**Kick-off: palletizing robot with pedestal and carton clamp**

Our dealers fit out packing halls for food and household goods. They want a four-axis palletizing robot arm that arrives with its stand and a two-zone carton clamp, ready to anchor and wire. We expect to build 400 a year.

**Work**
- 250 kg on the tool flange, clamp included, at 3.15 m from the swing axis.
- The three arm axes reach 95°/s, the flange 240°/s.
- Pallets may stand all round, so the arm swings 180° either way.
- Pallets are 144 mm high and stand on the floor. Stacks go up to 2.2 m.
- The clamp takes two rows of cartons off a roller conveyor, each 550 to 600 mm wide and up to 40 kg, and sets them down singly or together.
- Over the stack, a row stays level within 0.5°.

**Fits**
- The dealers' cells put the robot's foot 1.5 m above the floor. The stand may cover 1.6 by 1.2 m.
- Tool flange to ISO 9409-1-160-11-M12, since dealers also fit their own tools.
- Our existing drive cabinet, 400 V three-phase. Air at 6 bar.
- Everything together weighs at most 3,000 kg, the limit of most dealers' forklifts.

**Safety and service**
- If the mains fail, the arm stays where it is. If the air fails, a carried row stays held.
- If the control fails at full speed and load, something mechanical stops each arm axis. Parts spent in doing so may be replaced on site.
- Dry, dusty halls, two shifts. Dealers' fitters do the servicing with hand tools.

**Money and means**
- Works cost of 48,000 euros, without the cabinet.
- We are a machine shop that works with a local foundry and does its own sheet work and welding. We have no boring mill, and at this volume there is no budget for die-casting or forging dies.

**Design reasoning**

**What 250 kg at 3.15 m asks**

The load hangs on a lower arm of 1,280 mm and an upper arm of 1,350 mm. The shoulder stands 300 mm ahead of the swing axis, and the flange 260 mm beyond the wrist. With the arms kept at 160° or less to each other they span 2,590 mm, so the reach is 300 + 2,590 + 260 = 3,150 mm.

With the upper arm level, the load and a wrist of about 100 kg ask 350 × 9.81 × 1.35 = 4.6 kN m. The arm's own weight brings that to an estimated 4.9 kN m.

The floor pallet sets the lean. At 85° of lean, with the upper arm hanging straight down, the flange is 1,500 + 815 + 112 − 1,350 − 247 = 830 mm up. The shut claws reach 803 mm below it, so the first layer can be set down.

**Keeping the cartons level without a fifth drive**

A driven wrist would hold 250 × 9.81 × 0.26 = 640 N m all day. The 550 N m reducer that turns the flange would already be too small for that, and a larger one with its motor would ride at full reach. Two levelling rods and a triangular link do the job with no motor, which also serves the cost aim. The rods are 50 × 4 mm steel tube with cast eyes, faced and bored after welding to match their arm's length within 0.05 mm.

**Where the upper arm's drive sits**

A motor and reducer at the elbow would weigh about 113 kg and add 113 × 9.81 × 1.28 = 1.4 kN m to the lower arm's drive. We put them at the shoulder, where a 440 mm crank and a parallel rod work the upper arm's tail. The price is rod force: with the arms 160° apart it reaches 4.9 / (0.44 × sin 20°) = 33 kN. The controller keeps the arms between 20° and 160°.

**Springs against the lean**

Near 60° of lean the lower arm needs about 7 kN m. A counterweight that gives 4.1 kN m at full lean on a 0.5 m tail would weigh about 840 kg and break the 3,000 kg limit. One cylinder with two nested springs pulls 5 kN with the arm upright. Its springs add 31 N/mm over 262 mm, so it pulls 13 kN at 85°, on a lever of 313 mm. That leaves the drive an estimated 4.55 kN m at worst.

**One motor for three axes**

| Axis | Needed | Given |
|---|---|---|
| Lower arm | 4.55 kN m | 42 N m × 201 × 0.8 = 6.75 kN m |
| Upper arm | 4.9 kN m | 6.75 kN m |
| Swing | acceleration only | 4.9 kN m rated, 12 peak |
| Flange | acceleration only | 550 N m |

At 95°/s the shoulder motors turn at 95 / 6 × 201 = 3,180 rpm, below their 3,500. The flange motor turns at 40 × 81 = 3,240 rpm. One 11 kW motor serves all three arm axes and one reducer size both shoulder axes, which keeps the purchase price and the dealers' spares down.

Each large motor's 50 N m brake holds 50 × 201 = 10 kN m at the shoulder, twice what the load asks.

**A free middle for the cables**

A swing motor on the axis would block the harness. It stands 210 mm to the side and drives the hollow reducer through 24 and 144 teeth, 198:1 in all. A tube of 100 mm bore carries the cables through. What twists is loose cores and thin cables in a 17 mm sleeve. The air crosses in a rotary joint, so its hose does not twist. At the flange, a rotary union with a slip ring does the same for clamp air and signals.

**Stopping a runaway**

A fixed stop pin would take at least 9° from each end of the swing. Ours tilts on an axle, so the arm tips it over, passes 180° and comes hard against it 3° further on. A run-on at full reach carries about ½ × 4,000 kg m² × 1.66² = 5.5 kJ. The pin is soft S355, meant to bend and be replaced. Five polyurethane buffers of 2.5 kJ each guard the lean, the upper end of the upper arm's travel and both limits between the arms. The lower end of the upper arm's travel has none on the frame.

**Iron castings that can be finished without a boring mill**

Base, frame, arms, crank, rod, link and tilt housing are ductile iron in sand moulds. Welded arms would need a jig and stress relief for each cluster of lugs and seats, and dies are ruled out. Sand asks for 2 to 3° of draft, rounded edges and cores that can be held and cleaned out. The arms' side walls are mostly 11 to 16 mm.

Seats that share an axis are roughed from each flank and ground together in one holding. Tapered bearings run on bolted-in stub shafts, and each shaft's shim is ground to the measured gap, so the forks need no exact width.

**Stand and clamp**

The stand is welded from 140 × 10 mm square tube with 70 mm knee braces. Its seat is milled flat within 0.2 mm after welding.

The clamp is mostly aluminium, about 110 kg. With two rows the flange carries 110 + 80 = 190 kg. Each zone has its own jaw, pressing 900 N. To hold 40 kg by friction on two faces it needs a coefficient of 392 / 1,800 = 0.22, which rubber pads on dry carton should give at rest. Lifting and swinging ask more and dust gives less, so the grip in motion isn't shown: the acceleration it allows must be worked out from friction measured on dusty carton. In transit, claws on the jaw's side reach 47 mm under the row's edge as a second hold; they swing clear before it is set down.

**Bought parts, assembly and service**

Motors, reducers, bearings, seals, buffers, cylinders, valves and rotary joints are bought.

1. The swing reducer and base are built onto the upturned frame.
2. Lower arm and crank go in from the front, then the shoulder reducers from outside.
3. Upper arm, rod, wrist and levelling linkage follow.
4. The harness is laid and clamped, and the covers are shut.
5. The balancer goes on. Two jacking screws hold its springs while it is slid onto its pins, or taken off.
6. The robot is bolted to the stand and the clamp to the flange.

Oil plugs and drain couplings are reached from outside; some grease nipples sit under screwed caps. Four buttons release the brakes one by one.

**Check against the brief**

- 250 kg at 3.15 m: reach met, and the drives hold the load with 6.75 kN m against 4.9 at worst. The castings' strength is to be tested.
- 95 and 240°/s: met by ratio and motor speed.
- Swing of 180° either way: met.
- Floor pallet and 2.2 m stack: met. The first layer can be laid with the flange 1.3 to 2.35 m out, and the flange rises to 3.8 m, where clearing the stack takes 144 + 2,200 + 803 = 3,147 mm.
- Rows of 550 to 600 mm: met; the jaws go from 650 to 500 mm. Their grip on 40 kg in motion is still to be shown. Claws stand 90 mm apart within a zone but 124 mm across the middle, so whether they close between the rollers stays open: the dealers must be asked for their roller spacing, and the claws moved if it doesn't suit.
- Level within 0.5°: to be tested. The estimate is 0.1 to 0.2° over the stack, but 0.8° with the upper arm fully raised, where the upper rod's lever is only 88 mm.
- Foot at 1.5 m, tool flange, 400 V and 6 bar: met. Whether the existing cabinet can give each shoulder motor 23 A, and 58 A at peak, must be checked against its drives' ratings.
- Floor area: met, 1.40 by 1.04 m over the foot plates. The pull on the anchors, at full reach and in a runaway stop, has yet to be calculated.
- Mass: 2,600 kg estimated, perhaps 100 kg more once the castings are weighed. Met either way.
- Mains failure: met by the brakes. Air failure: check valves should hold the jaws; to be tested.
- Runaway: missed at the lower end of the upper arm's travel. With the lower arm leaning fully forward, the upper arm can run on some 35° before the buffer between the arms stops it. Before release the frame needs a stop that catches the crank just past that end, tested at full speed and load. It must fit the 93 mm between cheek and lower arm, where the 110 mm buffers do not, and be bolted on once the crank is in. The energy it has to take, the part that yields and its seat on the cheek are still to be worked out. The other ends are to be tested; the swing runs on about 14° while its pin bends.
- Dust and hand-tool service: sealed bearings, gaskets and plain screws; to be tested.
- Two shifts: no life is shown yet. Reducers, pivot bearings, balancer springs and twisting cores need a life calculation for the dealers' cycle.
- Cost: not costed, so the 48,000 euros stay open until castings, bought parts and hours are priced. The passive wrist, the shared motor and reducer, and sand castings serve it.

Two trade-offs remain. Thick places in the lower arm's buffer heels and in the link may hold small voids, so the first castings need ultrasonic testing. The mouths of drilled holes and the stand's sawn ends are not chamfered by machine; we deburr them by hand, the holes with a countersink and the ends with a file. The model still lacks the stop for the crank.

design.py (build123d, millimetres) builds the pieces and their assembly, and ends with product, the parts list, where each made piece names the folder of its shop programs. Its other words: bodies: what moves as one, the first standing still; joins: how the copies of a body hold; joints: a tree, each at 0 in the pose drawn; stops: copies that meet at the end of a range; loops: pins that close a linkage; couples: gears, screws, belts and cables; followers: pushed along until they touch; springs: their two ends; order: each copy with the way it comes from, and how far; show: about six seconds of the product at work; stands: false if it is held, hung or bolted down; mounted: what a wall, door or bench holds; pushed: stays until it is moved on; yearly: how many are made in a year; spec: the ratings, loads, sizes and flows of such a product; drives: what moves each axis; tools: tool points with their payload; unit: two parts of one bought reducer or screw; harnesses: wires and cables with their ends, holds and runs, cut to length. Part 1 of 5:

FILE: design.py
"""Four-axis palletizing robot, 250 kg at 3.15 m, on a braced pedestal, with a two-zone carton clamp."""
import math
from collections import namedtuple
from contextlib import contextmanager
from functools import cache

from build123d import *


# ---------------------------------------------------------------- words for sizes
# A place's z axis points out of the metal. Outlines are corners (u, v) or (u, v, radius); turned profiles are (r, z).
Boss = namedtuple("Boss", "place d height flare", defaults=[3])  # cast cone, faced on top
Seat = namedtuple("Seat", "place d depth through", defaults=[False])  # machined bore with a lead-in
Drilling = namedtuple("Drilling", "place kind d depth through pitch", defaults=[False, 0])
PITCH = {3: 0.5, 4: 0.7, 5: 0.8, 6: 1, 8: 1.25, 10: 1.5, 12: 1.75, 16: 2, 20: 2.5, 24: 3}
CLEAR = {3: 3.2, 4: 4.5, 5: 5.5, 6: 6.6, 8: 9, 10: 11, 12: 13.5, 16: 17.5, 20: 22, 24: 25}
NEAR, FAR = -1, 1
SIDES = (NEAR, FAR)
DOWN = Rot(180, 0, 0)


def up(z):
    return Pos(0, 0, z)


def flank(side, y, x=0, z=0):
    """A place on a link's near or far flank, y out from the arm's plane."""
    return Pos(x, side * y, z) * Rot(-90 * side, 0, 0)


def polar(r, angle):
    return Pos(r * math.cos(math.radians(angle)), r * math.sin(math.radians(angle)), 0)


def ring(place, r, count, first=0):
    return [place * polar(r, first + 360 * k / count) for k in range(count)]


def spots(place, points):
    return [place * Pos(x, y, 0) for x, y in points]


def grid(xs, ys):
    return [(x, y) for x in xs for y in ys]


def both(size):
    return (-size, size)


def oblong(x0, x1, y0, y1, r):
    return [(x0, y0, r), (x1, y0, r), (x1, y1, r), (x0, y1, r)]


def tapped(places, m, depth, through=False, pitch=None):
    return [Drilling(p, "tap", m, depth, through, pitch or PITCH[m]) for p in places]


def plain(places, d, depth, through=True):
    return [Drilling(p, "drill", d, depth, through) for p in places]


def reamed(places, d, depth, through=True):
    return [Drilling(p, "ream", d, depth, through) for p in places]


def sunk(places, d, depth):
    return [Drilling(p, "sink", d, depth) for p in places]


def spot_faced(seats, d, depth):
    return sunk([p * up(depth) for p in seats], d, depth)


def point(place, x=0, y=0, z=0):
    return [round(v, 3) for v in (place * Pos(x, y, z)).position]


def way(place, x=0, y=0, z=1):
    return [round(v, 7) for v in ((place * Pos(x, y, z)).position - place.position).normalized()]


# ---------------------------------------------------------------- skeleton
STAND_HEIGHT = 1500
SHOULDER_X, SHOULDER_Z = 300, 815
LOWER_LENGTH, UPPER_LENGTH, CRANK_LENGTH = 1280, 1350, 440
WRIST_X, WRIST_DROP = 260, 247
ANCHOR = (-300, 145)  # lower levelling rod, from shoulder and elbow
HORN = (320, 210)  # upper levelling rod, from elbow and wrist
SWING, LEAN, DIP, TWIST = -6, 13, 30, 6
RANGES = {1: (-180, 180), 2: (-42, 85), 3: (-20, 120), 4: (-300, 300)}

STAND = Rot(0, 0, -SWING)
BASE = STAND * up(STAND_HEIGHT)
FRAME = up(STAND_HEIGHT)
SHOULDER = FRAME * Pos(SHOULDER_X, 0, SHOULDER_Z)
LOWER = SHOULDER * Rot(0, LEAN, 0)
CRANK = SHOULDER * Rot(0, DIP, 0)
ELBOW = LOWER * up(LOWER_LENGTH) * Rot(0, -LEAN, 0)
UPPER = ELBOW * Rot(0, DIP, 0)
PARALLEL = CRANK * Pos(-CRANK_LENGTH, 0, 0) * Rot(0, LEAN - DIP, 0)
WRIST = UPPER * Pos(UPPER_LENGTH, 0, 0) * Rot(0, -DIP, 0)
TOOL = WRIST * Pos(WRIST_X, 0, -WRIST_DROP) * Rot(0, 0, TWIST)

DRAFT, LEAD_IN, EDGE_BREAK = 2, 1, 0.3  # cut edges that a hand meets are broken
SLIP, WIDE_SLIP, PRESS = 0.02, 0.1, 0.025  # on the radius: off a spigot, off one over 200 across, onto a pressed shank
PILOT = 0.01  # on the radius, off each spigot that centres a shoulder drive: H7/h6
# diamond dowels clock the shoulder reducers' cases and outputs and the tool; each lets its hole lie up to 0.24 nearer the pilot or further from it
DOWEL_D, DOWEL_LENGTH, DOWEL_LAND, DOWEL_TIGHT, DOWEL_PLAY = 10, 24, 1, 0.01, 0.03
# seats that share an axis (reducers, forks, taper pairs) are finished together in one holding, in line within 0.02; they are ground, not line-bored
TOOLING_D = 8  # holes that hold a casting on the machine and stay open in its flanks
HOMING_D = 12  # each axis has two reamed holes that a calibration pin lines up at its zero
OIL_THREAD, OIL_PITCH, OIL_FACE, SPOT_DEPTH = 16, 1.5, 30, 1.5  # oil ports DIN 3852
NIPPLE_THREAD, NIPPLE_PITCH, NIPPLE_WELL, NIPPLE_SINK = 10, 1, 20, 14  # grease nipples DIN 71412
BUFFER_D, BUFFER_HEIGHT, BUFFER_STUD = 110, 60, (12, 20)  # each takes 2.5 kJ in 26 mm, at 190 kN


def oil_ports(seats, depth, through=False):
    return tapped(seats, OIL_THREAD, depth, through, OIL_PITCH)


def dowel_holes(places):
    return reamed(places, DOWEL_D, DOWEL_LENGTH / 2 + 2, False)


def grease_way(seat, length, through=True):
    return tapped([seat], NIPPLE_THREAD, 9, pitch=NIPPLE_PITCH) + plain([seat], NIPPLE_THREAD - NIPPLE_PITCH, length, through)


# O-rings as bore and cord, and their grooves in cords: a quarter squeezed, four fifths filled
O_RINGS = {"Swing seal": (440, 4), "Drain seal": (11, 2.5), "Tube seal": (106, 2.5), "Case seal": (347, 4), "Output seal": (256, 4), "Hub seal": (180, 4)}
GLAND_DEPTH, GLAND_WIDTH = 0.75, 1.3


def spigot_groove(name, bore_d, z):
    cord = O_RINGS[name][1]
    return (bore_d / 2 - GLAND_DEPTH * cord, *(z + v for v in both(GLAND_WIDTH * cord / 2)))


# ---------------------------------------------------------------- motors and reducers, insides
Motor = namedtuple("Motor", "flange body corner plate length spigot bolt bolt_r shaft reach key end_screw stem stem_end stack brake resolver seal")
MAIN_MOTOR = Motor(180, 172, 35, 18, 345, 130, 12, 107.5, 32, 80, 10, 10, 36, 140, (40, 222), (258, 298), (305, 330), 140)
WRIST_MOTOR = Motor(130, 124, 33, 12, 215, 110, 8, 72.5, 22, 50, 6, 6, 22, 78, (35, 105), (138, 162), (176, 192), 114)
SHAFT_COLLAR, MOTOR_WALL, SPIGOT_HEIGHT, SEAL_CORD = 12, 7, 5, 3
MOTOR_PLUGS = {"motor": (-18, 26), "resolver": (18, 20)}  # place across the cover, and the socket's diameter
SHOULDER_RATIO, SWING_RATIO, WRIST_RATIO = 201, 33, 81

# swing reducer, heights above the mounting face
CARRIER_Z, CARRIER_R, CASE_FLANGE_Z, CASE_TOP, CASE_R, CHAMBER_R = 217, 190, 290, 325, 268, 215
CARRIER_BOLTS, OIL_PORT, CENTRE_SEAL = (160, 12, 15), Pos(0, -172, CARRIER_Z), (110, 130, 12)
LIP = 0.8  # by which a lip seal is tighter than its shaft
MODULE, PINION_TEETH, WHEEL_TEETH, BACKLASH = 2.5, 24, 144, 0.12
WHEEL_Z, WHEEL_WIDTH, WHEEL_BORE, WHEEL_BOLTS = 355, 25, 126, (72, 8)
PINION_WIDTH, PINION_LENGTH, PINION_HUB = 30, 70, 50
SWING_MOTOR_ANGLE, SWING_MOTOR_Z = 125, 435
SWING_MOTOR = up(SWING_MOTOR_Z) * polar(MODULE * (PINION_TEETH + WHEEL_TEETH) / 2, SWING_MOTOR_ANGLE) * Rot(0, 0, 90)
CASE_BOLTS = [p * DOWN for p in ring(up(CASE_TOP), 252, 24, SWING_MOTOR_ANGLE)[1:]]
WHEEL_R, PINION_R = MODULE * (WHEEL_TEETH + 2) / 2, MODULE * (PINION_TEETH + 2) / 2
WHEEL_BLANK = [(WHEEL_BORE / 2 + 1, 0), (WHEEL_R, 0), (WHEEL_R, WHEEL_WIDTH), (WHEEL_BORE / 2, WHEEL_WIDTH), (WHEEL_BORE / 2, 1)]
PINION_BLANK = [(16, 0), (PINION_R - 1, 0), (PINION_R, 1), (PINION_R, PINION_WIDTH), (PINION_HUB / 2, PINION_WIDTH), (PINION_HUB / 2, PINION_LENGTH),
                (17, PINION_LENGTH), (16, PINION_LENGTH - 1)]
KEYWAY_DEPTH = 3.3  # DIN 6885 hub keyway

# shoulder reducers, distances from the arm's plane
SHOULDER_SIDES = {2: FAR, 3: NEAR}
OUTPUT_Y, OUTPUT_D, OUTPUT_LENGTH, OUTPUT_BOLTS = 185, 284, 120, (112, 12, 15)
CHEEK_IN, CHEEK_OUT, REDUCER_Y, COVER_Y = 200, 312, 262, 320
REDUCER_D, REDUCER_FLANGE_D, REDUCER_FLANGE, REDUCER_BOLTS = 353, 395, 35, (187, 18)
CASE_DOWEL, OUTPUT_DOWEL = polar(REDUCER_BOLTS[0], 10), polar(OUTPUT_BOLTS[0], 0)
CASE_PILOT_D, CASE_PILOT, COVER_SKIRT = 336, 10, -21  # the cover's skirt centres the motor on the reducer's own case; its spigot in the frame only seals
COVER_PAD = oblong(*both(92), *both(92), 14)  # as wide as the motor's flange, so that the lower rod clears it through the buffer's stroke
COVER_SPIGOT_D, COVER_RIM, COVER_STEP, COVER_HEIGHT, COVER_BOLTS = 399, 14, 24, 55, (213, 12, 15)
COVER_PLUGS = [up(COVER_STEP) * polar(154, angle) for angle in (25, 285)]  # oil level plug and drain coupling
CASE_GROOVE = spigot_groove("Case seal", REDUCER_D, REDUCER_Y - OUTPUT_Y - 12)
COVER_GROOVE = (COVER_SPIGOT_D / 2 - 2.75, -6.7, -2.5)  # root radius and flanks, for a 3.5 O-ring
COVER_FIT = COVER_SPIGOT_D / 2 - WIDE_SLIP
GEARBOX_COVER = [(CASE_PILOT_D / 2 + 1, COVER_SKIRT), (176, COVER_SKIRT), (176, -10), (COVER_FIT - 0.6, -10), (COVER_FIT, -9), (COVER_FIT, 0), (225 - EDGE_BREAK, 0), (225, EDGE_BREAK),
                 (225, COVER_RIM - 2), (223, COVER_RIM), (200, COVER_RIM), (188, COVER_STEP), (128, COVER_STEP), (128, COVER_HEIGHT), (66, COVER_HEIGHT), (65, COVER_HEIGHT - 1),
                 (65, 30), (78, 8), (CASE_PILOT_D / 2 - 3, 8), (CASE_PILOT_D / 2, 5), (CASE_PILOT_D / 2, COVER_SKIRT + 1)]

# wrist reducer, heights from the wrist pivot
WRIST_SEAT_Z, WRIST_MOTOR_Z, WRIST_OUTPUT_Z = -185, -115, -226
WRIST_CASE_D, WRIST_FLANGE_D, WRIST_FLANGE, WRIST_OUTPUT_D = 170, 206, 20, 136
WRIST_BOLTS, DISC_BOLTS = (94, 12, 15), (36, 12)
# tool flange ISO 9409-1-160-11-M12: a 100 H7 recess, and a 12 H7 pin hole in the twelfth place
DISC_HEIGHT, TOOL_RECESS, TOOL_DOWEL_D = 25, 11, 12
TOOL_DOWEL, *TOOL_BOLTS = [point(p)[:2] for p in ring(Pos(), 80, 12)]
TOOL_PIN = Pos(*TOOL_DOWEL, TOOL_DOWEL_D) * Rot(0, 0, 90) * DOWN
WRIST_HOMING = Rot(0, 0, 45) * Rot(0, 90, 0)  # disc and housing take the two pins of one gauge
DISC_FLOOR = WRIST_DROP + WRIST_OUTPUT_Z
TURNING_DISC = [(51, 0), (99, 0), (100, 1), (100, DISC_HEIGHT - 3), (97, DISC_HEIGHT), (69, DISC_HEIGHT), (68, DISC_HEIGHT - 1), (68, DISC_FLOOR), (15, DISC_FLOOR),
                (15, TOOL_RECESS), (50, TOOL_RECESS), (50, 1)]

# ---------------------------------------------------------------- pivots, insides
TAPER_BORE, TAPER_D, TAPER_WIDTH, TAPER_SEAT, TAPER_SHOULDER = 65, 100, 23, 31, 90  # bearing 32013 and its seal
END_CAP_WIDTH, END_CAP_CORE, GREASE_R = 7, 80, 20  # an end cap in the shoulder shuts the bearing's grease in
STUB_D, STUB_SHANK, STUB_FLANGE, STUB_FLANGE_R, STUB_BOLTS, STUB_SINK = 80, 68, 16, 62, (51, 6), 9
LUG, SHIM, SHIM_BLANK = 54, 1.6, 2.5  # the shims come out between 0.6 and 2.2, and are drawn alike
# each stub shaft's shim is ground to the measured gap less its nip; cheeks and forks spring apart, and preload the bearings with 7 kN at the foot, 9 at the elbow and 6 at the wrist
SHIM_NIPS = {"foot": 0.4, "elbow": 0.8, "wrist": 0.1}
FORK_SPREAD = 1.3  # the elbow's fork is drawn as its bearings spread it; a screw jack holds it so while it is machined, and its seats lie in line in work
STUB_FIT, JOURNAL_R = STUB_D / 2 - SLIP, TAPER_BORE / 2
STUB_NOSE = [(0, -90), (JOURNAL_R - 1, -90), (JOURNAL_R, -88), (JOURNAL_R, -STUB_SHANK), (STUB_FIT - 1, -STUB_SHANK), (STUB_FIT, 2 - STUB_SHANK), (STUB_FIT, SHIM),
             (STUB_FLANGE_R, SHIM), (STUB_FLANGE_R, STUB_FLANGE - 1), (STUB_FLANGE_R - 1, STUB_FLANGE)]
STUB_SHAFT = STUB_NOSE + [(0, STUB_FLANGE)]
LINK_THREAD = (60, 2, 108.5, 125)  # diameter, pitch, from, to: for lock nut GUK M60 x 2
LINK_RELIEF = (28.5, 105, 108.5)  # the journal runs on to the outer cone's corner radius
LINK_SHAFT = STUB_NOSE + [(STUB_FIT, STUB_FLANGE), (STUB_FIT, 25), (STUB_FIT - 0.5, 26), (JOURNAL_R, 26), (JOURNAL_R, 104.5), (JOURNAL_R - 0.5, 105), (30, 105), (30, 123),
                          (28, 125), (0, 125)]
CAP_SHEET = 3
LINK_CAP_BOLTS, LINK_CAP_RIM = (62, 4, 45), 5
LINK_CAP = [(0, 14), (44, 14), (47, 11), (47, 0), (71, 0), (71, LINK_CAP_RIM - 1), (70, LINK_CAP_RIM), (55, LINK_CAP_RIM), (52, 16), (47, 20), (0, 20)]

END_BORE, END_D, END_WIDTH, END_RACE, END_SHOULDER = 40, 80, 28, 34, 70  # rod end bearing BS2-2208
TAPER_FIT, END_FIT = TAPER_D - 0.06, END_D - 0.05  # housing bores P7
EYE_R, EYE_WIDTH, EYE_GAP, EYE_NECK = 52, 34, 3, 95
EYE_MID = EYE_GAP + EYE_WIDTH / 2
PIN_SHANK, PIN_CORE, PIN_FIT, PIN_JOURNAL = 40, 34, END_BORE / 2 + PRESS, END_BORE / 2 - 0.01  # journal g6: both ends of a rod slide on at once
DRAW_DEPTH, DRAW_POCKET, DRAW_WASHER = 52, 50, (13, 44, 8)  # an M12 screw draws each pin's collar onto its boss with 60 kN
PIN_THREAD, PIN_RELIEF = (35, 1.5, 40, 56), (16.3, 36.5, 40)  # for lock nut GUK M35 x 1.5
PIVOT_PIN = [(0, -PIN_SHANK), (PIN_FIT - 1, -PIN_SHANK), (PIN_FIT, 3 - PIN_SHANK), (PIN_FIT, 0), (26, 0), (26, 9), (PIN_JOURNAL, 9), (PIN_JOURNAL, 35), (19, 36.5),
             (17.5, 36.5), (17.5, 54.5), (16, 56), (0, 56)]
PIN_HOLES = tapped([up(-PIN_SHANK) * DOWN], 12, 24)
SEAL_DISC_HEIGHT = 5
SEAL_DISC = [(18.1, 0), (25, 0), (25, 1), (43, 1), (43, 3), (41, SEAL_DISC_HEIGHT), (17.6, SEAL_DISC_HEIGHT), (17.6, 0.5)]
ROD_D, ROD_WALL, ROD_SPIGOT = 50, 4, 14  # the root gaps are drawn shut
ROD_MATCH = 0.05  # a rod's eyes are faced and bored after welding, to its arm's length within this

FORK_Y, FORK_GAP, FORK_BORE, FORK_HEAD = 66, 25, 52, 6
FORK_REACH, FORK_TIGHT, FORK_EASY = FORK_Y - END_WIDTH / 2, FORK_BORE / 2 + PRESS, FORK_BORE / 2 - SLIP
FORK_PIN = [(0, -105), (19, -105), (20, -103), (20, -FORK_REACH), (FORK_TIGHT - 1, -FORK_REACH), (FORK_TIGHT, 3 - FORK_REACH), (FORK_TIGHT, 0), (36, 0),
            (36, FORK_HEAD - 2), (34, FORK_HEAD), (0, FORK_HEAD)]
FORK_SLEEVE = [(21, -FORK_REACH), (FORK_EASY - 1, -FORK_REACH), (FORK_EASY, 2 - FORK_REACH), (FORK_EASY, 0.5), (36, 0.5), (36, FORK_HEAD - 2), (34, FORK_HEAD), (11, FORK_HEAD),
               (11, -7), (7, -7), (7, -24), (20 + SLIP, -24), (20 + SLIP, 1 - FORK_REACH)]
FORK_THROAT = [(-90, 130), (-90, -120), (45, -120), (45, -58, 12), (68, -32, 30)]  # about the rod's pin
CRANK_SLOT, TAIL_SLOT = FORK_THROAT + [(210, 12), (210, 130)], FORK_THROAT + [(200, 9, 6), (200, -40), (330, -40), (330, 130)]


def output_holes(side):
    face = flank(side, OUTPUT_Y)
    return tapped(ring(face, *OUTPUT_BOLTS), 16, 35) + dowel_holes([face * OUTPUT_DOWEL])


def draw_seat(pin):
    return pin * up(-DRAW_DEPTH) * DOWN


def draw_faces(pins):
    return spot_faced([draw_seat(pin) for pin in pins], DRAW_WASHER[1] + 2, 3)


# ---------------------------------------------------------------- cable brackets and clamps
BRACKET_T, BRACKET_WIDTH, BRACKET_FOOT, BRACKET_TONGUE, CLAMP_HEIGHT, BRACKET_PAD = 4, 44, 36, 142, 115, oblong(-30, 30, 3, 44, 10)
BRACKET_SCREWS, CLAMP_SCREWS, CLAMP_WALL, CLAMP_GRIP = grid(both(11), [23]), grid([0], both(20)), 4, 16
TRUNK_D, ARM_BUNDLE_D, TOOL_BUNDLE_D = 17, 20, 14
MOTOR_CABLES, RESOLVER_D = {1: (4, 12.5), 2: (4, 12.5), 3: (4, 12.5), 4: (1.5, 9)}, 5.7  # mm2 of a core, and the jacket's diameter
REACH_IN = up(BRACKET_T) * Rot(0, 180, 0)  # the tongue goes in through a window
CRANKED_TONGUE, CRANKED_TAB, TAB_CLAMP = 130, 58, 30  # a cranked bracket turns its clamp's screws to the opening
HATCH_WIDTH, HATCH_SEAT = 68, Rot(0, 0, 180) * Pos(0, 26, 0)

# ---------------------------------------------------------------- pedestal
STAND_WIDTH, STAND_DEPTH, STAND_SHIFT = 1260, 900, -50
TUBE, TUBE_WALL, TUBE_R = 140, 10, 15
BRACE, BRACE_WALL, BRACE_R, BRACE_ANGLE, LONG_BRACE, SHORT_BRACE = 70, 5, 8, 40, 410, 300
TOP_PLATE, VENT_D = 30, 10
SEAT_PLATE, SEAT_WIDTH, HAND_HOLE = 28, 780, oblong(-218, 118, -150, 150, 60)  # the robot's seat is milled flat within 0.2 after welding
HAND_COVER, HAND_SHEET, HAND_SCREWS = oblong(-228, 128, -180, 180, 20), 3, grid((-190, -50, 90), both(166))  # shuts the base from below
FOOT_PLATE, FOOT_SIZE, ANCHOR_HOLES, SILL_Z = 20, 280, grid(both(105), both(105)), 130
LEG_LENGTH = STAND_HEIGHT - SEAT_PLATE - FOOT_PLATE
LONG_BEAM, SHORT_BEAM = STAND_WIDTH - 2 * TUBE, STAND_DEPTH - 2 * TUBE
JOIST_X = 260  # the top plate lies on two joists

# ---------------------------------------------------------------- base
FOOT_HEIGHT, BASE_TOP, BASE_ROOF, HOOD_ROOF, HOOD_TOP = 35, 225, 185, 190, 212
BASE_FOOT = [(-535, -190, 80), (-395, -370, 90), (330, -370, 90), (425, -200, 120), (425, 200, 120), (330, 370, 90), (-395, 370, 90), (-535, 190, 80)]
BASE_DRUM = [(0, 30), (330, 30), (330, FOOT_HEIGHT - 2), (274, FOOT_HEIGHT + 5, 40), (264, BASE_TOP - 4, 14), (0, BASE_TOP - 4)]
BASE_ROOM = [(0, -40), (256, -40), (244, BASE_ROOF, 25), (75, BASE_ROOF), (72, 260), (0, 260)]
PANEL_SLOPE = 20
PANEL = Pos(-477, 0, 120) * Rot(0, PANEL_SLOPE - 90, 0)
HOOD = [point(PANEL, -95)[::2], (*point(PANEL, 98)[::2], 35), (-200, HOOD_TOP), (-200, 30)]
HOOD_HALF, HOOD_ROOM = 170, oblong(-425, -100, -150, 150, 25)
NOSE_HALF, NOSE_TOP, NOSE_CORES, NOSE_CORE_TOP = 102, 178, [oblong(346, 380, side * 22, side * 74, 14) for side in SIDES], 80
BASE_NOSE = [(225, 30), (412, 30), (370, NOSE_TOP, 30), (225, NOSE_TOP)]
# the stop of axis 1 stands in the nose; the frame's dog tilts it onto either wall of its pocket, 3 degrees past the range
# it is of soft steel and meant to be spent: a run-on at full speed, reach and load (5.5 kJ) bends it 32 degrees over the pocket's edge, in 14 more of swing
STOP_R, STOP_PIVOT_Z, STOP_TILT, STOP_D, STOP_TOP, STOP_SLEEVE = 305, 60, 18, 50, 260, (40, 60, 60)
STOP_PIVOT, STOP_AXLE_D, STOP_AXLE_LENGTH, STOP_AXLE_FACE = Pos(STOP_R, 0, STOP_PIVOT_Z), 20, 140, 397
STOP_NECK = STOP_TOP - STOP_SLEEVE[2]
SWING_STOP = [(0, -25), (STOP_D / 2 - 4, -25), (STOP_D / 2, -21), (STOP_D / 2, STOP_NECK), (STOP_SLEEVE[0] / 2, STOP_NECK), (STOP_SLEEVE[0] / 2, STOP_TOP - 3),
              (STOP_SLEEVE[0] / 2 - 1, STOP_TOP), (0, STOP_TOP)]
STOP_WALL = [(STOP_D / 2 / math.cos(math.radians(STOP_TILT)) + (z - STOP_PIVOT_Z) * math.tan(math.radians(STOP_TILT)), z) for z in (90, NOSE_TOP)]
STOP_POCKET = [(side * y, z) for side in SIDES for y, z in [(38, -40), *STOP_WALL, (60, NOSE_TOP + 25)][::side]]
STOP_AXLE = Pos(STOP_AXLE_FACE, 0, STOP_PIVOT_Z) * Rot(0, 90, 0)
SWING_HOMING = Pos(-292, -54, 0)
BASE_RIB, RIB_ANGLES = [(250, 30), (385, 30), (375, 58, 20), (262, 195), (250, 195)], (62, 118, 242, 298)
BASE_BOLTS = [(x, side * y) for x, y in ((290, 305), (335, 230), (-355, 305), (-410, 235)) for side in SIDES]
BASE_DOWELS = grid([0], both(345))
PANEL_SIZE, PANEL_WINDOW, PANEL_SHEET = (136, 290), (92, 240), 5
FOAM, GASKET, LIMITER_D = 5, 3.5, 8  # closed-cell gaskets on the cast faces: free, and squeezed down to the sleeves round the screws
PANEL_SCREWS = grid(both(57), (-132, 0, 132))
SOCKETS = {"power": (0, -55), "signal": (0, 25), "tool": (20, 85), "air": (-20, 85)}
SOCKET_HOLES, POWER_CUTOUT, POWER_SCREWS = {"signal": 25, "tool": 20, "air": 18}, (36, 86), grid(both(16), both(51.5))  # heavy-duty housing size 16 B
DRAIN_FACE = Pos(276, 0, 202) * Rot(0, 87, 0)
DRAIN, DRAIN_PAD = flank(NEAR, 274, 0, DRAIN_FACE.position.Z), [(250, 30), point(DRAIN_FACE, 172)[::2], point(DRAIN_FACE, -17)[::2], (250, 219)]
BASE_CLAMP = Pos(-222, 0, HOOD_ROOF) * DOWN * Pos(0, TAB_CLAMP, 0)
EARTH_POINT, RING_TERMINAL = Pos(-335, -120, HOOD_ROOF) * DOWN, 1
# the air crosses axis 1 through a rotary joint under the cable tube, whose rotor turns with the hose
JOINT_REACH, JOINT_FLANGE = 100, 5
JOINT_TAB, JOINT_BRACKET = JOINT_REACH + CRANKED_TAB - TAB_CLAMP, Rot(0, 0, 90) * up(BASE_ROOF) * DOWN * Pos(0, JOINT_REACH, 0)
JOINT_SEAT = Pos(0, -JOINT_REACH, CRANKED_TONGUE - BRACKET_T) * DOWN
JOINT_INLET, JOINT_OUTLET = Pos(30, 0, 20) * Rot(0, 90, 0), up(64)
BASE_BOSSES = [Boss(up(BASE_TOP), 470, 20)]
BASE_SEATS = [Seat(up(BASE_TOP), 2 * CARRIER_R, BASE_TOP - CARRIER_Z)]
FOOT_FACE, ROOF_FACE = FOOT_HEIGHT - SPOT_DEPTH, HOOD_ROOF + SPOT_DEPTH
FOOT_SEATS, CARRIER_SEATS = spots(up(FOOT_FACE), BASE_BOLTS), [p * DOWN for p in ring(up(ROOF_FACE), *CARRIER_BOLTS)]
BASE_HOLES = (spot_faced(FOOT_SEATS, 50, SPOT_DEPTH) + plain(FOOT_SEATS, CLEAR[24], FOOT_FACE) + reamed(spots(up(FOOT_HEIGHT), BASE_DOWELS), 20, FOOT_HEIGHT)
              + spot_faced(CARRIER_SEATS, 36, ROOF_FACE - BASE_ROOF) + plain(ring(up(CARRIER_Z), *CARRIER_BOLTS), CLEAR[16], CARRIER_Z - ROOF_FACE)
              + oil_ports([DRAIN], 16) + plain([DRAIN], 10, 108, False) + plain([OIL_PORT], 8, 20, False)
              + plain([STOP_AXLE * up(12)], 25, 12, False) + reamed([STOP_AXLE], STOP_AXLE_D, STOP_AXLE_LENGTH + 8) + reamed([SWING_HOMING * up(HOOD_TOP)], HOMING_D, 14, False)
              + tapped(spots(PANEL, PANEL_SCREWS), 6, 14) + tapped(spots(BASE_CLAMP, BRACKET_SCREWS) + spots(JOINT_BRACKET, BRACKET_SCREWS), 6, 12) + tapped([EARTH_POINT], 6, 11))

# ---------------------------------------------------------------- turning frame
DECK_Z, CHAMBER_ROOF = 430, 402
CHAMBER = [(0, 290), (CHAMBER_R - 5, 290), (CHAMBER_R - 7, 364, 6), (254, 366, 10), (253, CHAMBER_ROOF, 14), (0, CHAMBER_ROOF)]
PINION_POCKET = [(0, -101), (37, -101, 6), (40, -58), (40, 20), (0, 20)]
FRAME_DRUM = [(0, CASE_TOP + 6), (280, CASE_TOP + 6), (276, DECK_Z, 35), (0, DECK_Z)]
FRAME_NOSE = [(120, 345), (415, 345, 50), (452, DECK_Z), (120, DECK_Z)]
CHEEK_FRONT = [(30, 345), (420, 345, 45), (585, 900, 300), (445, 1070, 200)]
CHEEKS = {NEAR: CHEEK_FRONT + [(60, 1070, 120), (-65, 1025, 60), (-65, 920, 65), (20, 850, 120)], FAR: CHEEK_FRONT + [(30, 1070, 290)]}
CHEEK_EDGE = 22
CHEEK_BEVEL = [(235, 335), (330, 335), (330, 475)]  # (y, z)
CHEEK_POCKET = [(60, DECK_Z + 12, 20), (415, DECK_Z + 12, 20), (462, 625, 20), (300, 585, 250), (60, 665, 20)]
CHEEK_ROOMS = {side: [(52, 570, 20), (462, 570, 20), (562, 896, 280), (435, 1050, 180), *rear]
               for side, rear in ((NEAR, [(52, 1050, 40)]), (FAR, [(290, 1050), (72, 1020, 10), (104, 948, 15), (52, 840, 40)]))}
CHEEK_RING_D, CHEEK_SKIN = 420, 15
CHEEK_WINDOW = oblong(224, 274, 830, 892, 14)  # (y, z), in each cheek's front
NOSE_POCKET, NOSE_FLOOR = [(292, 22, 15), (398, 22, 15), (398, 232, 15), (178, 232, 12), (270, 120, 150)], 405
SLOT_WALL, CABLE_SLOT = 28, [(-84, -32, 16), (84, -32, 16), (50, 33, 40), (-50, 33, 40)]
SLOT_SEAT = {side: flank(side, CHEEK_OUT - SLOT_WALL, 287, 537) * Rot(0, 0, 90 + 90 * side) for side in SIDES}
SLOT_CABLES, SLOT_LINING, SLOT_FLANGE = {"motor": (-7, MOTOR_CABLES[2][1]), "resolver": (7, RESOLVER_D)}, 4, 6  # a grommet lines each slot and grips both cables
SPRING_FOOT, SPRING_HEAD, SPRING_Y = (70, 305), (45, 1160), 255  # balancer pins on frame and lower arm
SPRING_LUG = [(270, 1040), (470, 990), (420, 1168, 45), (335, 1168, 45)]
CHEEK_PAD = Boss(Pos(170, -245, 1071), 38, 8, 20)
# the buffers are met within a degree past both ends of axis 2 and the upper end of axis 3, and stop a run-on at full speed and load in 7 more
BUFFER_SHELF, SHELF_ROOT, SHELF_HALF = Pos(138, -140, 566) * Rot(0, -11, 0), -150, BUFFER_D / 2 + 1
# the rear buffer's bar is screwed to the far cheek, as it overhangs the swing motor's seat
BAR_AT, BAR_WIDTH, BAR_T, BAR_ENDS, BAR_BUFFER = Pos(34, CHEEK_IN, 970) * Rot(0, 66, 0) * Rot(DRAFT, 0, 0), 120, 70, (-134, 96), Pos(0, -84, 0)
BAR_SCREWS = grid(both(28), (24, 64))
BUFFER_EAR = [point(BAR_AT, 90)[::2], (*point(BAR_AT, -65)[::2], 12), (310, 1062), (130, 930)]
CORBEL_Y, CORBEL_UNDER = 108, 518
CORBEL_SEAT = Pos(506, CORBEL_Y, 563) * Rot(0, 5, 0)
CORBEL_HEAD = [(449, CORBEL_UNDER), (560, CORBEL_UNDER), *(point(CORBEL_SEAT, x)[::2] for x in both(-SHELF_HALF))]
CORBEL_LEG = [(420, 375), (565, 505, 20), (*point(CORBEL_SEAT, SHELF_HALF + 4, 0, -2)[::2], 12), point(CORBEL_SEAT, 2 - SHELF_HALF, 0, -2)[::2], (452, 494), (430, 494)]
CORBEL_POCKET, CORBEL_ROOF = oblong(484, 532, 150, 244, 20), 526
FRAME_BUFFERS = [BUFFER_SHELF, CORBEL_SEAT]
BOX_RIM_Z, BOX_OUT, BOX_IN = 498, (205, 445, -150, 150), (222, 428, -133, 133)  # box for the boards
LID_SHEET, LID_SCREWS, LID_WINDOW = 3, grid((240, 325, 410), both(141)), oblong(*BOX_IN[:2], *both(131), 8)
BOX_GROMMET, BUTTON_GROMMET = (Pos(BOX_OUT[0], y, z) * Rot(0, -90, 0) for y, z in ((-30, 466), (100, 474)))
GROMMET_D, FORK_GROMMET_D, SMALL_GROMMET_D, BOX_BUNDLE_D, BUTTON_BUNDLE_D = 36, 38, 24, 16, 5
# the brake release buttons face outward from the far cheek, clear of every link's way
RELEASE_AT, RELEASE_SIZE, RELEASE_WINDOW, RELEASE_SCREWS = flank(FAR, CHEEK_OUT, 118, 540), (116, 140), (76, 76), grid(both(48), both(42))
BUTTONS, BUTTON_HOLE, BUTTON_LENGTH = grid(both(21), both(21)), 22, 34
MEASURING_BOARD, BRAKE_BOARD, BOARD_T = (80, 160), (80, 70), 1.6
MEASURING_AT, BRAKE_AT, LOW_SPACER, HIGH_SPACER = Pos(380, -45, DECK_Z), Pos(380, 88, DECK_Z), 20, 55
PEG_INSET, PEG_D, PEG_PITCH = 4.6, 3, {8: 4.7, 10: 7.7, 12: 10.7}  # Micro-Fit headers, by their number of pins
FEED_PINS = 12  # the feed's plug is the widest in the box, and goes into no other socket
BRAKE_PLUGS, PLUG_ROW, BRAKE_OHMS = {8: -12, 10: 11}, (-42, -18, 6, 30, 54), {1: 26, 2: 26, 3: 26, 4: 40}
BATTERY_AT, BATTERY_SCREWS = Pos(262, 112, DECK_Z), grid(both(30), [0])
TUBE_SEAT, TUBE_SCREWS, TUBE_FLANGE = up(SWING_MOTOR_Z), (64, 4, 45), 6
TUBE_FIT, TUBE_GROOVE = CENTRE_SEAL[0] / 2 - 2 * SLIP, spigot_groove("Tube seal", CENTRE_SEAL[0], -12)
CABLE_TUBE = [(52.5, -235), (53.5, -235), (TUBE_FIT, -231), (TUBE_FIT, 0), (72, 0), (72, TUBE_FLANGE), (54, TUBE_FLANGE), (50, 2), (50, -232)]
FRAME_EARTHS = spots(up(DECK_Z), [(105, 66), (105, 92)])
FRAME_CLAMP = Pos(160, ARM_BUNDLE_D / 2 + CLAMP_WALL, DECK_Z)
FRAME_PLUGS, FRAME_DRAINS = spots(up(DECK_Z - SPOT_DEPTH), [(-160, -60), (35, -140)]), spots(up(DECK_Z), grid((255, 320, 380), both(180)))
CHEEK_TOOLING = [(85, 480), (165, 480), (85, 600), (405, 515), (425, 570)]
# the dog bears the 100 kN that bend the stop, with 260 MPa in its shank and 210 on its seat
DOG_AT, DOG_LUG_TOP, DOG_LUG = Pos(-312, 0, CASE_TOP) * DOWN, 418, [(-232, -125), (-368, -46, 50), (-368, 46, 50), (-232, 125)]
DOG_D, DOG_SHANK = 60, 68
DOG_FIT, DOG_SCREW = DOG_D / 2 + PRESS, DOG_AT * DOWN * up(DOG_LUG_TOP - SPOT_DEPTH - CASE_TOP)
STOP_DOG = [(0, -DOG_SHANK), (DOG_FIT - 1, -DOG_SHANK), (DOG_FIT, 3 - DOG_SHANK), (DOG_FIT, 0), (39, 0), (39, 10), (22, 55), (0, 55)]
DOG_HOLES = tapped([up(-DOG_SHANK) * DOWN], 12, 28)
CHEEK_SEAT = {side: flank(side, COVER_Y, SHOULDER_X, SHOULDER_Z) for side in SIDES}
REDUCER_SEAT = {side: flank(side, REDUCER_Y, SHOULDER_X, SHOULDER_Z) for side in SIDES}
LOWER_ROD_Y, UPPER_ROD_Y = 355, 210
FRAME_ANCHOR = flank(NEAR, LOWER_ROD_Y, SHOULDER_X + ANCHOR[0], SHOULDER_Z + ANCHOR[1])
FRAME_SPRING = flank(FAR, SPRING_Y, SHOULDER_X + SPRING_FOOT[0], SHOULDER_Z + SPRING_FOOT[1])
FRAME_PINS, LEAN_HOMING = [FRAME_ANCHOR, FRAME_SPRING], (20, 272)
FRAME_BOSSES = [*(Boss(CHEEK_SEAT[side], 456, 14, 10) for side in SIDES), Boss(FRAME_ANCHOR, 72, 60, 6), Boss(FRAME_SPRING, 66, 12),
                Boss(up(CASE_TOP) * DOWN, 545, 10), Boss(SWING_MOTOR, 244, 85), Boss(TUBE_SEAT, 148, 10), Boss(DOG_AT, 84, 8)]
FRAME_SEATS = [*(Seat(CHEEK_SEAT[side], COVER_SPIGOT_D, COVER_Y - REDUCER_Y) for side in SIDES),
               *(Seat(REDUCER_SEAT[side], REDUCER_D, REDUCER_Y - CHEEK_IN, True) for side in SIDES),
               *(Seat(pin, END_BORE, PIN_SHANK + 3) for pin in FRAME_PINS), Seat(DOG_AT, DOG_D, DOG_SHANK + 2),
               Seat(up(CASE_TOP) * DOWN, 2 * CHAMBER_R, 10), Seat(SWING_MOTOR, MAIN_MOTOR.spigot, 7), Seat(TUBE_SEAT, CENTRE_SEAL[0], SWING_MOTOR_Z - CHAMBER_ROOF, True)]
FRAME_HOLES = (tapped(CASE_BOLTS, 12, 24) + tapped(ring(SWING_MOTOR, MAIN_MOTOR.bolt_r, 4, 45), 12, 20) + tapped(ring(TUBE_SEAT, *TUBE_SCREWS), 6, 14)
               + tapped([p for side in SIDES for p in ring(REDUCER_SEAT[side], *REDUCER_BOLTS)], 12, 29)
               + tapped([p for side in SIDES for p in ring(CHEEK_SEAT[side], *COVER_BOLTS)], 10, 20)
               + spot_faced(FRAME_PLUGS, OIL_FACE, SPOT_DEPTH) + oil_ports(FRAME_PLUGS, DECK_Z - CHAMBER_ROOF - SPOT_DEPTH, True) + plain(FRAME_DRAINS, TOOLING_D, 85)
               + draw_faces(FRAME_PINS) + reamed([SWING_HOMING * up(DOG_LUG_TOP)], HOMING_D, DOG_LUG_TOP - CASE_TOP - 5)
               + spot_faced([DOG_SCREW], OIL_FACE, SPOT_DEPTH) + plain([DOG_SCREW], CLEAR[12], 23)
               + dowel_holes([REDUCER_SEAT[side] * CASE_DOWEL for side in SIDES])
               + reamed([flank(FAR, SPRING_Y - 5, SHOULDER_X + LEAN_HOMING[0], SHOULDER_Z + LEAN_HOMING[1])], HOMING_D, 50)
               + plain([flank(side, CHEEK_OUT, *p) for side in SIDES for p in CHEEK_TOOLING], TOOLING_D, 30)
               + tapped(FRAME_BUFFERS, *BUFFER_STUD) + tapped(spots(up(BOX_RIM_Z), LID_SCREWS), 6, 14) + tapped(spots(FRAME_CLAMP, BRACKET_SCREWS) + FRAME_EARTHS, 6, 12)
               + tapped(spots(BATTERY_AT, BATTERY_SCREWS), 4, 10) + tapped(spots(RELEASE_AT, RELEASE_SCREWS), 6, 14)
               + tapped([p * DOWN for p in spots(BAR_AT, BAR_SCREWS)], 20, 34))


def board_holes(size):
    return grid(both(size[0] / 2 - 6), both(size[1] / 2 - 6))


FRAME_HOLES += tapped(spots(MEASURING_AT, board_holes(MEASURING_BOARD)) + spots(BRAKE_AT, board_holes(BRAKE_BOARD)), 4, 10)

# ---------------------------------------------------------------- arms. Rows: along, two edges in the arm's plane, near and far flank, corner radius
ELBOW_FORK_Y, ELBOW_HUB_Y, WRIST_FORK_Y, WRIST_HUB_Y, FOOT_HUB_Y = 150, 90, 135, 75, 109
LOWER_ROWS = [(0, -160, 172, -104, 160, 22), (150, -95, 205, -104, 152, 28), (300, -30, 217, -107, 144, 32), (450, 5, 215, -116, 138, 34), (650, 12, 203, -128, 138, 34),
              (850, -8, 185, -139, 141, 32), (1050, -40, 155, -144, 144, 28), (1180, -70, 120, -144, 144, 22), (LOWER_LENGTH, -88, 92, -144, 144, 18)]
LOWER_ROOM = [(90, -70, 150, -44, 124, 20), (200, -52, 192, -66, 130, 20), (300, -15, 202, -92, 129, 18), (450, 19, 173, -102, 124, 18), (650, 26, 124, -114, 124, 18),
              (850, 6, 74, -123, 125, 16), (958, -9, 39, -118, 118, 14)]
FOOT_ARCH, FOOT_ARCH_TILT = oblong(-50, 130, -420, 156, 65), 25
FORK_MOUTH, FORK_ROOT = oblong(LUG - ELBOW_FORK_Y, ELBOW_FORK_Y - LUG, 0, 700, 28), 975
# the arm is a closed box up to the fork; its front wall sinks to a trough, into which the upper arm folds
FOLD_TROUGH = [(Pos(76, 0, 900) * Rot(0, 76, 0), -120, 640), (Pos(76, 0, 900) * Rot(0, 70, 0), -120, 40)]  # floor, from, to
FORK_GROMMET = Pos(12, 0, FORK_ROOT)
LOWER_WINDOW = (Pos(97, 0, 735) * Rot(0, -93, 0), 280, HATCH_WIDTH)  # place, length, width
LOWER_HATCH = (Pos(90, 0, 345) * Rot(0, -90, 0), 110, HATCH_WIDTH)  # far flank only
# the crank's fork meets the lower buffer and the tail's fork the upper one, half a degree past either limit between the arms; iron clears iron through their stroke
HEEL_X, HEEL_HALF, HEEL_WALL = -30, 80, 18
LOWER_HEELS = [[(24, 330), (HEEL_X, 370, 20), (HEEL_X, 503, 20), (32, 540)], [(27, 724), (HEEL_X, 759, 20), (HEEL_X, 893, 20), (6, 915)]]
HEEL_ROOM = oblong(HEEL_X + 30, 60, 380, 496, 15)
HEEL_BUFFERS = [Pos(HEEL_X, 0, z) * Rot(0, -90, 0) for z in (436, 826)]
LOWER_CLAMP = LOWER_HATCH[0] * flank(FAR, 148) * HATCH_SEAT
LOWER_EARTH, UPPER_EARTH, EARTH_PAD = flank(FAR, 143, 92, 450), flank(FAR, 81, 965, 5), (22, 8, 15)  # bare pads for the bonding wires
FOOT_NIPPLE, FOOT_CAP_DEPTH = Pos(-146, -70, 0) * Rot(0, -90, 0), 23
KEY_HOLE = 16  # lets a key through the near lug to the balancer pin's draw screw
DIP_HOMING = (74, -36)  # from the elbow, with both arms at zero
LOWER_TOOLING = [(150, 380), (70, 480), (115, 990), (55, 1060)]
ARM_SPRING = flank(FAR, SPRING_Y, *SPRING_HEAD)
ELBOW_LUGS = [flank(side, ELBOW_FORK_Y, 0, LOWER_LENGTH) for side in SIDES]
LOWER_BOSSES = [Boss(flank(FAR, OUTPUT_Y + 5), 306, 60), Boss(flank(NEAR, FOOT_HUB_Y), 150, 20), *(Boss(p, 132, 20) for p in ELBOW_LUGS), Boss(ARM_SPRING, 70, 125, 8)]
LOWER_SEATS = [Seat(flank(FAR, OUTPUT_Y + 5), OUTPUT_D, 5), Seat(flank(NEAR, FOOT_HUB_Y), TAPER_FIT, TAPER_SEAT), *(Seat(p, STUB_D, LUG, True) for p in ELBOW_LUGS),
               Seat(ARM_SPRING, END_BORE, PIN_SHANK + 3), Seat(flank(NEAR, FOOT_HUB_Y - TAPER_SEAT), TAPER_SHOULDER, FOOT_CAP_DEPTH)]
LOWER_HOLES = (output_holes(FAR) + tapped([p for lug in ELBOW_LUGS for p in ring(lug, *STUB_BOLTS)], 8, 21)
               + tapped(HEEL_BUFFERS, *BUFFER_STUD) + tapped(spots(LOWER_CLAMP, BRACKET_SCREWS), 6, 12) + tapped([LOWER_EARTH], 6, 11)
               + draw_faces([ARM_SPRING]) + plain([flank(NEAR, 146, *SPRING_HEAD)], KEY_HOLE, 52)
               + plain([FOOT_NIPPLE * up(NIPPLE_SINK)], NIPPLE_WELL, NIPPLE_SINK, False) + grease_way(FOOT_NIPPLE, 102)
               + reamed([flank(FAR, 146, *LEAN_HOMING)], HOMING_D, 24) + reamed([flank(FAR, 146, DIP_HOMING[0], LOWER_LENGTH + DIP_HOMING[1])], HOMING_D, 50)
               + plain([flank(side, 146, *p) for side in SIDES for p in LOWER_TOOLING], TOOLING_D, 55))

UPPER_ROWS = [(-CRANK_LENGTH, -56, 58, -61, 61, 10), (-370, -52, 88, -63, 63, 14), (-250, -52, 118, -73, 73, 20), (-110, -72, 144, -84, 84, 22), (0, -82, 154, -85, 85, 22),
              (200, -46, 156, -85, 85, 24), (400, -25, 146, -84, 84, 24), (850, -33, 116, -79, 79, 24), (1150, -55, 88, -73, 73, 20), (UPPER_LENGTH, -70, 70, -70, 70, 10)]
UPPER_ROOM = [(-325, 40, 88, -54, 54, 11), (-250, 14, 105, -60, 60, 12), (-110, -58, 131, -71, 71, 12), (0, -69, 142, -73, 73, 12), (200, -34, 144, -73, 73, 12), (400, -14, 135, -73, 73, 13),
              (850, -22, 105, -68, 68, 13), (1150, -44, 77, -62, 62, 11), (1270, -52, 64, -58, 58, 10)]
UPPER_SLOTS = [(Pos(x, 0, z) * Rot(0, 4, 0), length, 44) for x, z, length in ((215, 78, 210), (845, 48, 150), (1150, 20, 135))]
UPPER_THROAT = oblong(-150, 210, -48, 48, 40)  # lets the harness in from below
UPPER_HATCH = (UPPER_SLOTS[0][0] * up(-11), 230, HATCH_WIDTH)  # far flank only
UPPER_CLAMP_IN = UPPER_HATCH[0] * flank(FAR, 88, 60) * HATCH_SEAT
UPPER_CLAMP_OUT = flank(FAR, 80, 1030, 55)
EQUIPMENT_PAD, EQUIPMENT_SIZE, EQUIPMENT_SCREWS = flank(NEAR, 81, 1000, 30), (30, 74), grid([0], both(22))  # takes the user's hose bracket
UPPER_TOOLING = [(-130, 70), (450, 60), (700, 48), (1250, 8)]
ELBOW_HUBS = [flank(side, ELBOW_HUB_Y) for side in SIDES]
WRIST_HUBS = [flank(side, WRIST_HUB_Y, UPPER_LENGTH) for side in SIDES]
ROD_FORK = [flank(side, FORK_Y, -CRANK_LENGTH) for side in SIDES]
FORK_BOSSES = [Boss(p, 86, 15) for p in ROD_FORK]
FORK_SEATS = [Seat(p, FORK_BORE, FORK_Y - FORK_GAP, True) for p in ROD_FORK]
ELBOW_CAP_DEPTH = END_CAP_WIDTH + 1
UPPER_BOSSES = [Boss(p, 126, 38) for p in ELBOW_HUBS] + [Boss(p, 116, 12) for p in WRIST_HUBS] + FORK_BOSSES

UPPER_SEATS = ([Seat(p, TAPER_FIT, TAPER_SEAT) for p in ELBOW_HUBS + WRIST_HUBS] + FORK_SEATS
               + [Seat(p * up(-TAPER_SEAT), TAPER_SHOULDER, ELBOW_CAP_DEPTH) for p in ELBOW_HUBS])
UPPER_HOLES = (tapped(spots(UPPER_CLAMP_IN, BRACKET_SCREWS) + spots(UPPER_CLAMP_OUT, BRACKET_SCREWS) + [UPPER_EARTH], 6, 18, True)
               + reamed([flank(FAR, 86, *DIP_HOMING)], HOMING_D, 16) + tapped(spots(EQUIPMENT_PAD, EQUIPMENT_SCREWS), 12, 18, True)
               + plain([flank(side, 86, *p) for side in SIDES for p in UPPER_TOOLING], TOOLING_D, 32))

CRANK_R, CRANK_IN, CRANK_PARTING, CRANK_HUB = 158, 132, 137, Boss(flank(FAR, -115), 130, 20, 20)
CRANK_ROWS = [(-CRANK_LENGTH, -58, 56, -61, 61, 10), (-380, -84, 43, -69, 60, 14), (-320, -101, 32, -144, 46, 18), (-250, -113, 8, -185, -56, 18),
              (-200, -121, 44, -188, -113, 16), (-140, -122, 88, -188, -116, 14), (-80, -122, 104, -182, -126, 12)]
CRANK_POCKET, CRANK_POCKET_SIZE, CRANK_POCKET_R = Pos(-298, -80, -22) * Rot(0, 0, -55), (140, 48), 22  # cored from below in the thick of the bend, and well rounded
CRANK_EARS, CRANK_EAR, CRANK_EAR_HOLE = (120, 255, 320), [(140, -42), (198, -24, 20), (198, 24, 20), (140, 42)], 178  # lugs on the rim take the tooling holes
CRANK_STUB = flank(NEAR, OUTPUT_Y - STUB_FLANGE)
CRANK_BOSSES = [Boss(flank(NEAR, OUTPUT_Y + 5), 306, 10)] + FORK_BOSSES
CRANK_SEATS = [Seat(flank(NEAR, OUTPUT_Y + 5), OUTPUT_D, 5), Seat(flank(NEAR, OUTPUT_Y), 2 * STUB_FLANGE_R + 2, STUB_FLANGE), Seat(CRANK_STUB, STUB_D, LUG, True)] + FORK_SEATS
CRANK_HOLES = (output_holes(NEAR) + tapped(ring(CRANK_STUB, *STUB_BOLTS), 8, 21)
               + plain([Rot(0, -angle, 0) * flank(NEAR, OUTPUT_Y, CRANK_EAR_HOLE) for angle in CRANK_EARS], TOOLING_D, OUTPUT_Y - CRANK_IN))

PARALLEL_HALF = 20
PARALLEL_ROWS = [(35, -30, 30, -16, 16, 8), (130, -30, 30, -19, 19, 9), (300, -35, 35, -22, 22, 11), (640, -42, 42, -29, 29, 13), (980, -35, 35, -22, 22, 11),
                 (1150, -30, 30, -19, 19, 9), (1245, -30, 30, -16, 16, 8)]
PARALLEL_BOSSES = [Boss(flank(side, PARALLEL_HALF, 0, z), 108, PARALLEL_HALF) for side in SIDES for z in (0, LOWER_LENGTH)]
PARALLEL_SEATS = [Seat(flank(FAR, PARALLEL_HALF, 0, z), END_FIT, PARALLEL_HALF + END_WIDTH / 2) for z in (0, LOWER_LENGTH)]
PARALLEL_HOLES = plain([flank(FAR, 30, 0, z) for z in (110, 400, 880, 1170)], TOOLING_D, 60)

LINK_IN, LINK_OUT, LINK_PARTING = 168, 264, 185
LINK_REAR_BAR = [(50, -37, 37, -254, -173, 14), (170, -25, 25, -262, -173, 12), (322, -27, 27, -300, -173, 12)]
LINK_FRONT_BAR = [(50, -42, 42, -240, -173, 12), (160, -28, 28, -202, -171, 10), (370, -26, 26, -200, -170, 9)]
LINK_TOP_BAR = [(20, -20, 20, -250, -173, 10), (300, -15, 15, -212, -171, 9), (605, -18, 18, -199, -171, 9)]
LINK_REAR, LINK_FRONT = flank(NEAR, LOWER_ROD_Y, *ANCHOR), flank(NEAR, UPPER_ROD_Y, *HORN)
LINK_HUBS = [flank(NEAR, LINK_OUT), flank(FAR, -LINK_IN)]
LINK_TOOLING = [(share * x, share * z) for (x, z), share in ((ANCHOR, 0.35), (ANCHOR, 0.6), (HORN, 0.35), (HORN, 0.75))] + [((ANCHOR[0] + HORN[0]) / 2, (ANCHOR[1] + HORN[1]) / 2)]
LINK_BOSSES = [Boss(LINK_HUBS[0], 146, LINK_OUT - LINK_PARTING), Boss(LINK_HUBS[1], 152, LINK_PARTING - LINK_IN), Boss(LINK_REAR, 72, LOWER_ROD_Y - LINK_PARTING, 5),
               Boss(LINK_FRONT, 90, UPPER_ROD_Y - LINK_PARTING)]
LINK_BACKS = [Boss(flank(FAR, -170, *ANCHOR), 96, 15, 10), Boss(flank(FAR, -152, *HORN), 86, 33, 6)]
LINK_SEATS = [*(Seat(p, TAPER_FIT, TAPER_SEAT) for p in LINK_HUBS), Seat(LINK_REAR, END_BORE, PIN_SHANK + 3), Seat(LINK_FRONT, END_BORE, PIN_SHANK + 3)]
LINK_HOLES = (tapped(ring(LINK_HUBS[0], *LINK_CAP_BOLTS), 6, 14) + draw_faces([LINK_REAR, LINK_FRONT])
              + plain([flank(FAR, -170, *p) for p in LINK_TOOLING], TOOLING_D, 100))

# ---------------------------------------------------------------- tilt housing
WRIST_PLATE_Y = 130
WRIST_PLATES = {NEAR: [(-80, 85, 72), (-80, -45, 72), (125, -178, 60), (335, -178, 40), (378, -70, 90), (372, 265, 50), (278, 265, 50), (185, 55, 55)],
                FAR: [(-80, 80, 72), (-80, -45, 72), (125, -178, 60), (320, -178, 30), (335, -70, 30), (160, -60, 80), (55, 80, 72)]}
HORN_POCKET = [(105, -20, 15), (215, 35, 40), (262, 130, 12), (345, 130, 12), (350, -70, 15), (135, -70, 15)]
HORN_PANEL, HORN_PANEL_DEPTH = [(205, -30, 14), (300, 178, 12), (342, -30, 14)], 4  # sunk in the horn's outer face
WRIST_TUB = [(0, -181), (126, -181, 6), (137, -120, 60), (138, -88, 8), (0, -88)]
WRIST_WEB = [(80, -134, 12), (102, -181, 12), (240, -181), (240, -134)]
MOTOR_WELL = oblong(WRIST_X - 96, WRIST_X + 96, -90, 90, 50)
WRIST_LUGS = [flank(side, WRIST_FORK_Y) for side in SIDES]
WRIST_SEAT = Pos(WRIST_X, 0, WRIST_SEAT_Z) * DOWN
WRIST_HORN = flank(NEAR, UPPER_ROD_Y, *HORN)
STAY_AT = Pos(128, 0, -181) * DOWN  # a pin here keeps the rotary union's ring from turning
STOP_THREAD, STOP_RELIEF = (16, 2, -22, -4), (6.5, -4, 0)
STOP_PIN = [(0, -22), (6.3, -22), (8, -20.3), (8, 0), (12, 0), (12, 118), (10, 120), (0, 120)]
STOP_PIN_HOLES = plain([flank(FAR, 12, 0, 60)], 8, 24)
WRIST_CLAMP = flank(FAR, WRIST_PLATE_Y, 150, -100) * Rot(0, 0, 30)
HORN_CLAMP = flank(FAR, LUG - WRIST_FORK_Y, 345, 165) * Rot(0, 0, 90)
WRIST_TOOLING = [(20, -85), (80, 10), (60, -110), (112, -45)]
WRIST_BOSSES = [*(Boss(p, 128, 20) for p in WRIST_LUGS), Boss(WRIST_HORN, 76, 90, 5), Boss(WRIST_SEAT, 212, 10)]
WRIST_SEATS = [*(Seat(p, STUB_D, LUG, True) for p in WRIST_LUGS), Seat(WRIST_HORN, END_BORE, PIN_SHANK + 3), Seat(WRIST_SEAT, WRIST_CASE_D, 55, True)]
WRIST_HOLES = (tapped([p for lug in WRIST_LUGS for p in ring(lug, *STUB_BOLTS)], 8, 21) + tapped(ring(WRIST_SEAT, *WRIST_BOLTS), 8, 18) + tapped([STAY_AT], 16, 25)
               + tapped(spots(WRIST_CLAMP, BRACKET_SCREWS), 6, 12) + tapped(spots(HORN_CLAMP, CLAMP_SCREWS), 4, 11)
               + draw_faces([WRIST_HORN]) + reamed([Pos(WRIST_X, 0, -150) * WRIST_HOMING * up(133)], HOMING_D, 20, False)
               + plain([flank(side, WRIST_PLATE_Y, *p) for side in SIDES for p in WRIST_TOOLING], TOOLING_D, 50))

# ---------------------------------------------------------------- balancer, along its axis from the upper pin
CAN_D, CAN_WALL, CAN_TOP, CAN_LENGTH, CAN_SPIGOT, CAN_SCREWS = 194, 6, -112, 615, 22, 8
# two nested springs pull 5 kN upright and 13 kN at full lean; each sits on a step of guide and piston, and is centred by the next
# peened and preset, both work from 285 MPa to 490 at 55 degrees of lean and 780 at 85; they are 8 mm short of solid with the buffer squeezed
Spring = namedtuple("Spring", "d wire coils step")
SPRING_STEP, SPRING_FREE = 4, 712
SPRINGS = {"Outer spring": Spring(176, 17, 11, 0), "Inner spring": Spring(132, 13, 15, SPRING_STEP)}
SPRING_TUBE = [(41, 0), (50, 0), (50, 185), (46, 200), (35, 200), (35, 70), (40, 70), (40, 2)]  # keeps the inner spring from buckling
SPRING_STEPS = [(s.d / 2 - s.wire - 1.5, s.step + rise) for s in SPRINGS.values() for rise in (0, SPRING_STEP)]
CAN_R, SPRING_PILOT = CAN_D / 2, SPRING_STEPS[0][0]
CAN_IN = CAN_R - CAN_WALL
CAN_SEAT, CAN_SEAT_DEPTH = CAN_IN + 1, CAN_SPIGOT + 1
CAN_FIT = CAN_SEAT - WIDE_SLIP
CAN_END = [(CAN_IN, CAN_SEAT_DEPTH + 1), (CAN_SEAT, CAN_SEAT_DEPTH), (CAN_SEAT, 1), (CAN_SEAT + 0.5, 0), (CAN_R, 0)]
BALANCER_TUBE = CAN_END + [(r, CAN_LENGTH - z) for r, z in reversed(CAN_END)]
CAN_SCREW_PLACES = [Rot(0, 0, 360 * (k + 0.5) / CAN_SCREWS) * Pos(CAN_FIT, 0, 0) * Rot(0, 90, 0) for k in range(CAN_SCREWS)]
# each eye goes on its stud with high-strength locking compound and 150 N m: 39 kN, three times the springs' pull, and 135 MPa in the rounded undercut
EYE_THREAD, EYE_UNDERCUT, UNDERCUT_R = (24, 2), 10.5, 2
HEAD_THREAD, HEAD_RELIEF, HEAD_TOP, HEAD_UNDER = (*EYE_THREAD, 22, 44), (EYE_UNDERCUT, 17, 22), 14, -4
BALANCER_HEAD = [(0, HEAD_UNDER), (SPRING_PILOT, HEAD_UNDER), (SPRING_PILOT, -CAN_SPIGOT), (CAN_FIT - 1, -CAN_SPIGOT), (CAN_FIT, 2 - CAN_SPIGOT), (CAN_FIT, 0), (CAN_R, 0),
                 (CAN_R, 5), (CAN_R - 4, 9), (74, HEAD_TOP), (30, HEAD_TOP), (27, 17), (12, 17), (12, 42), (10, 44), (0, 44)]
# two jacking screws push the piston down, by up to 10 mm, and hold the springs while the balancer goes on or off its pins; they are parked 3 mm clear and locked
JACK_SEATS, JACK_LENGTH, JACK_PARKED = spots(up(HEAD_TOP), grid([0], both(60))), 60, 24
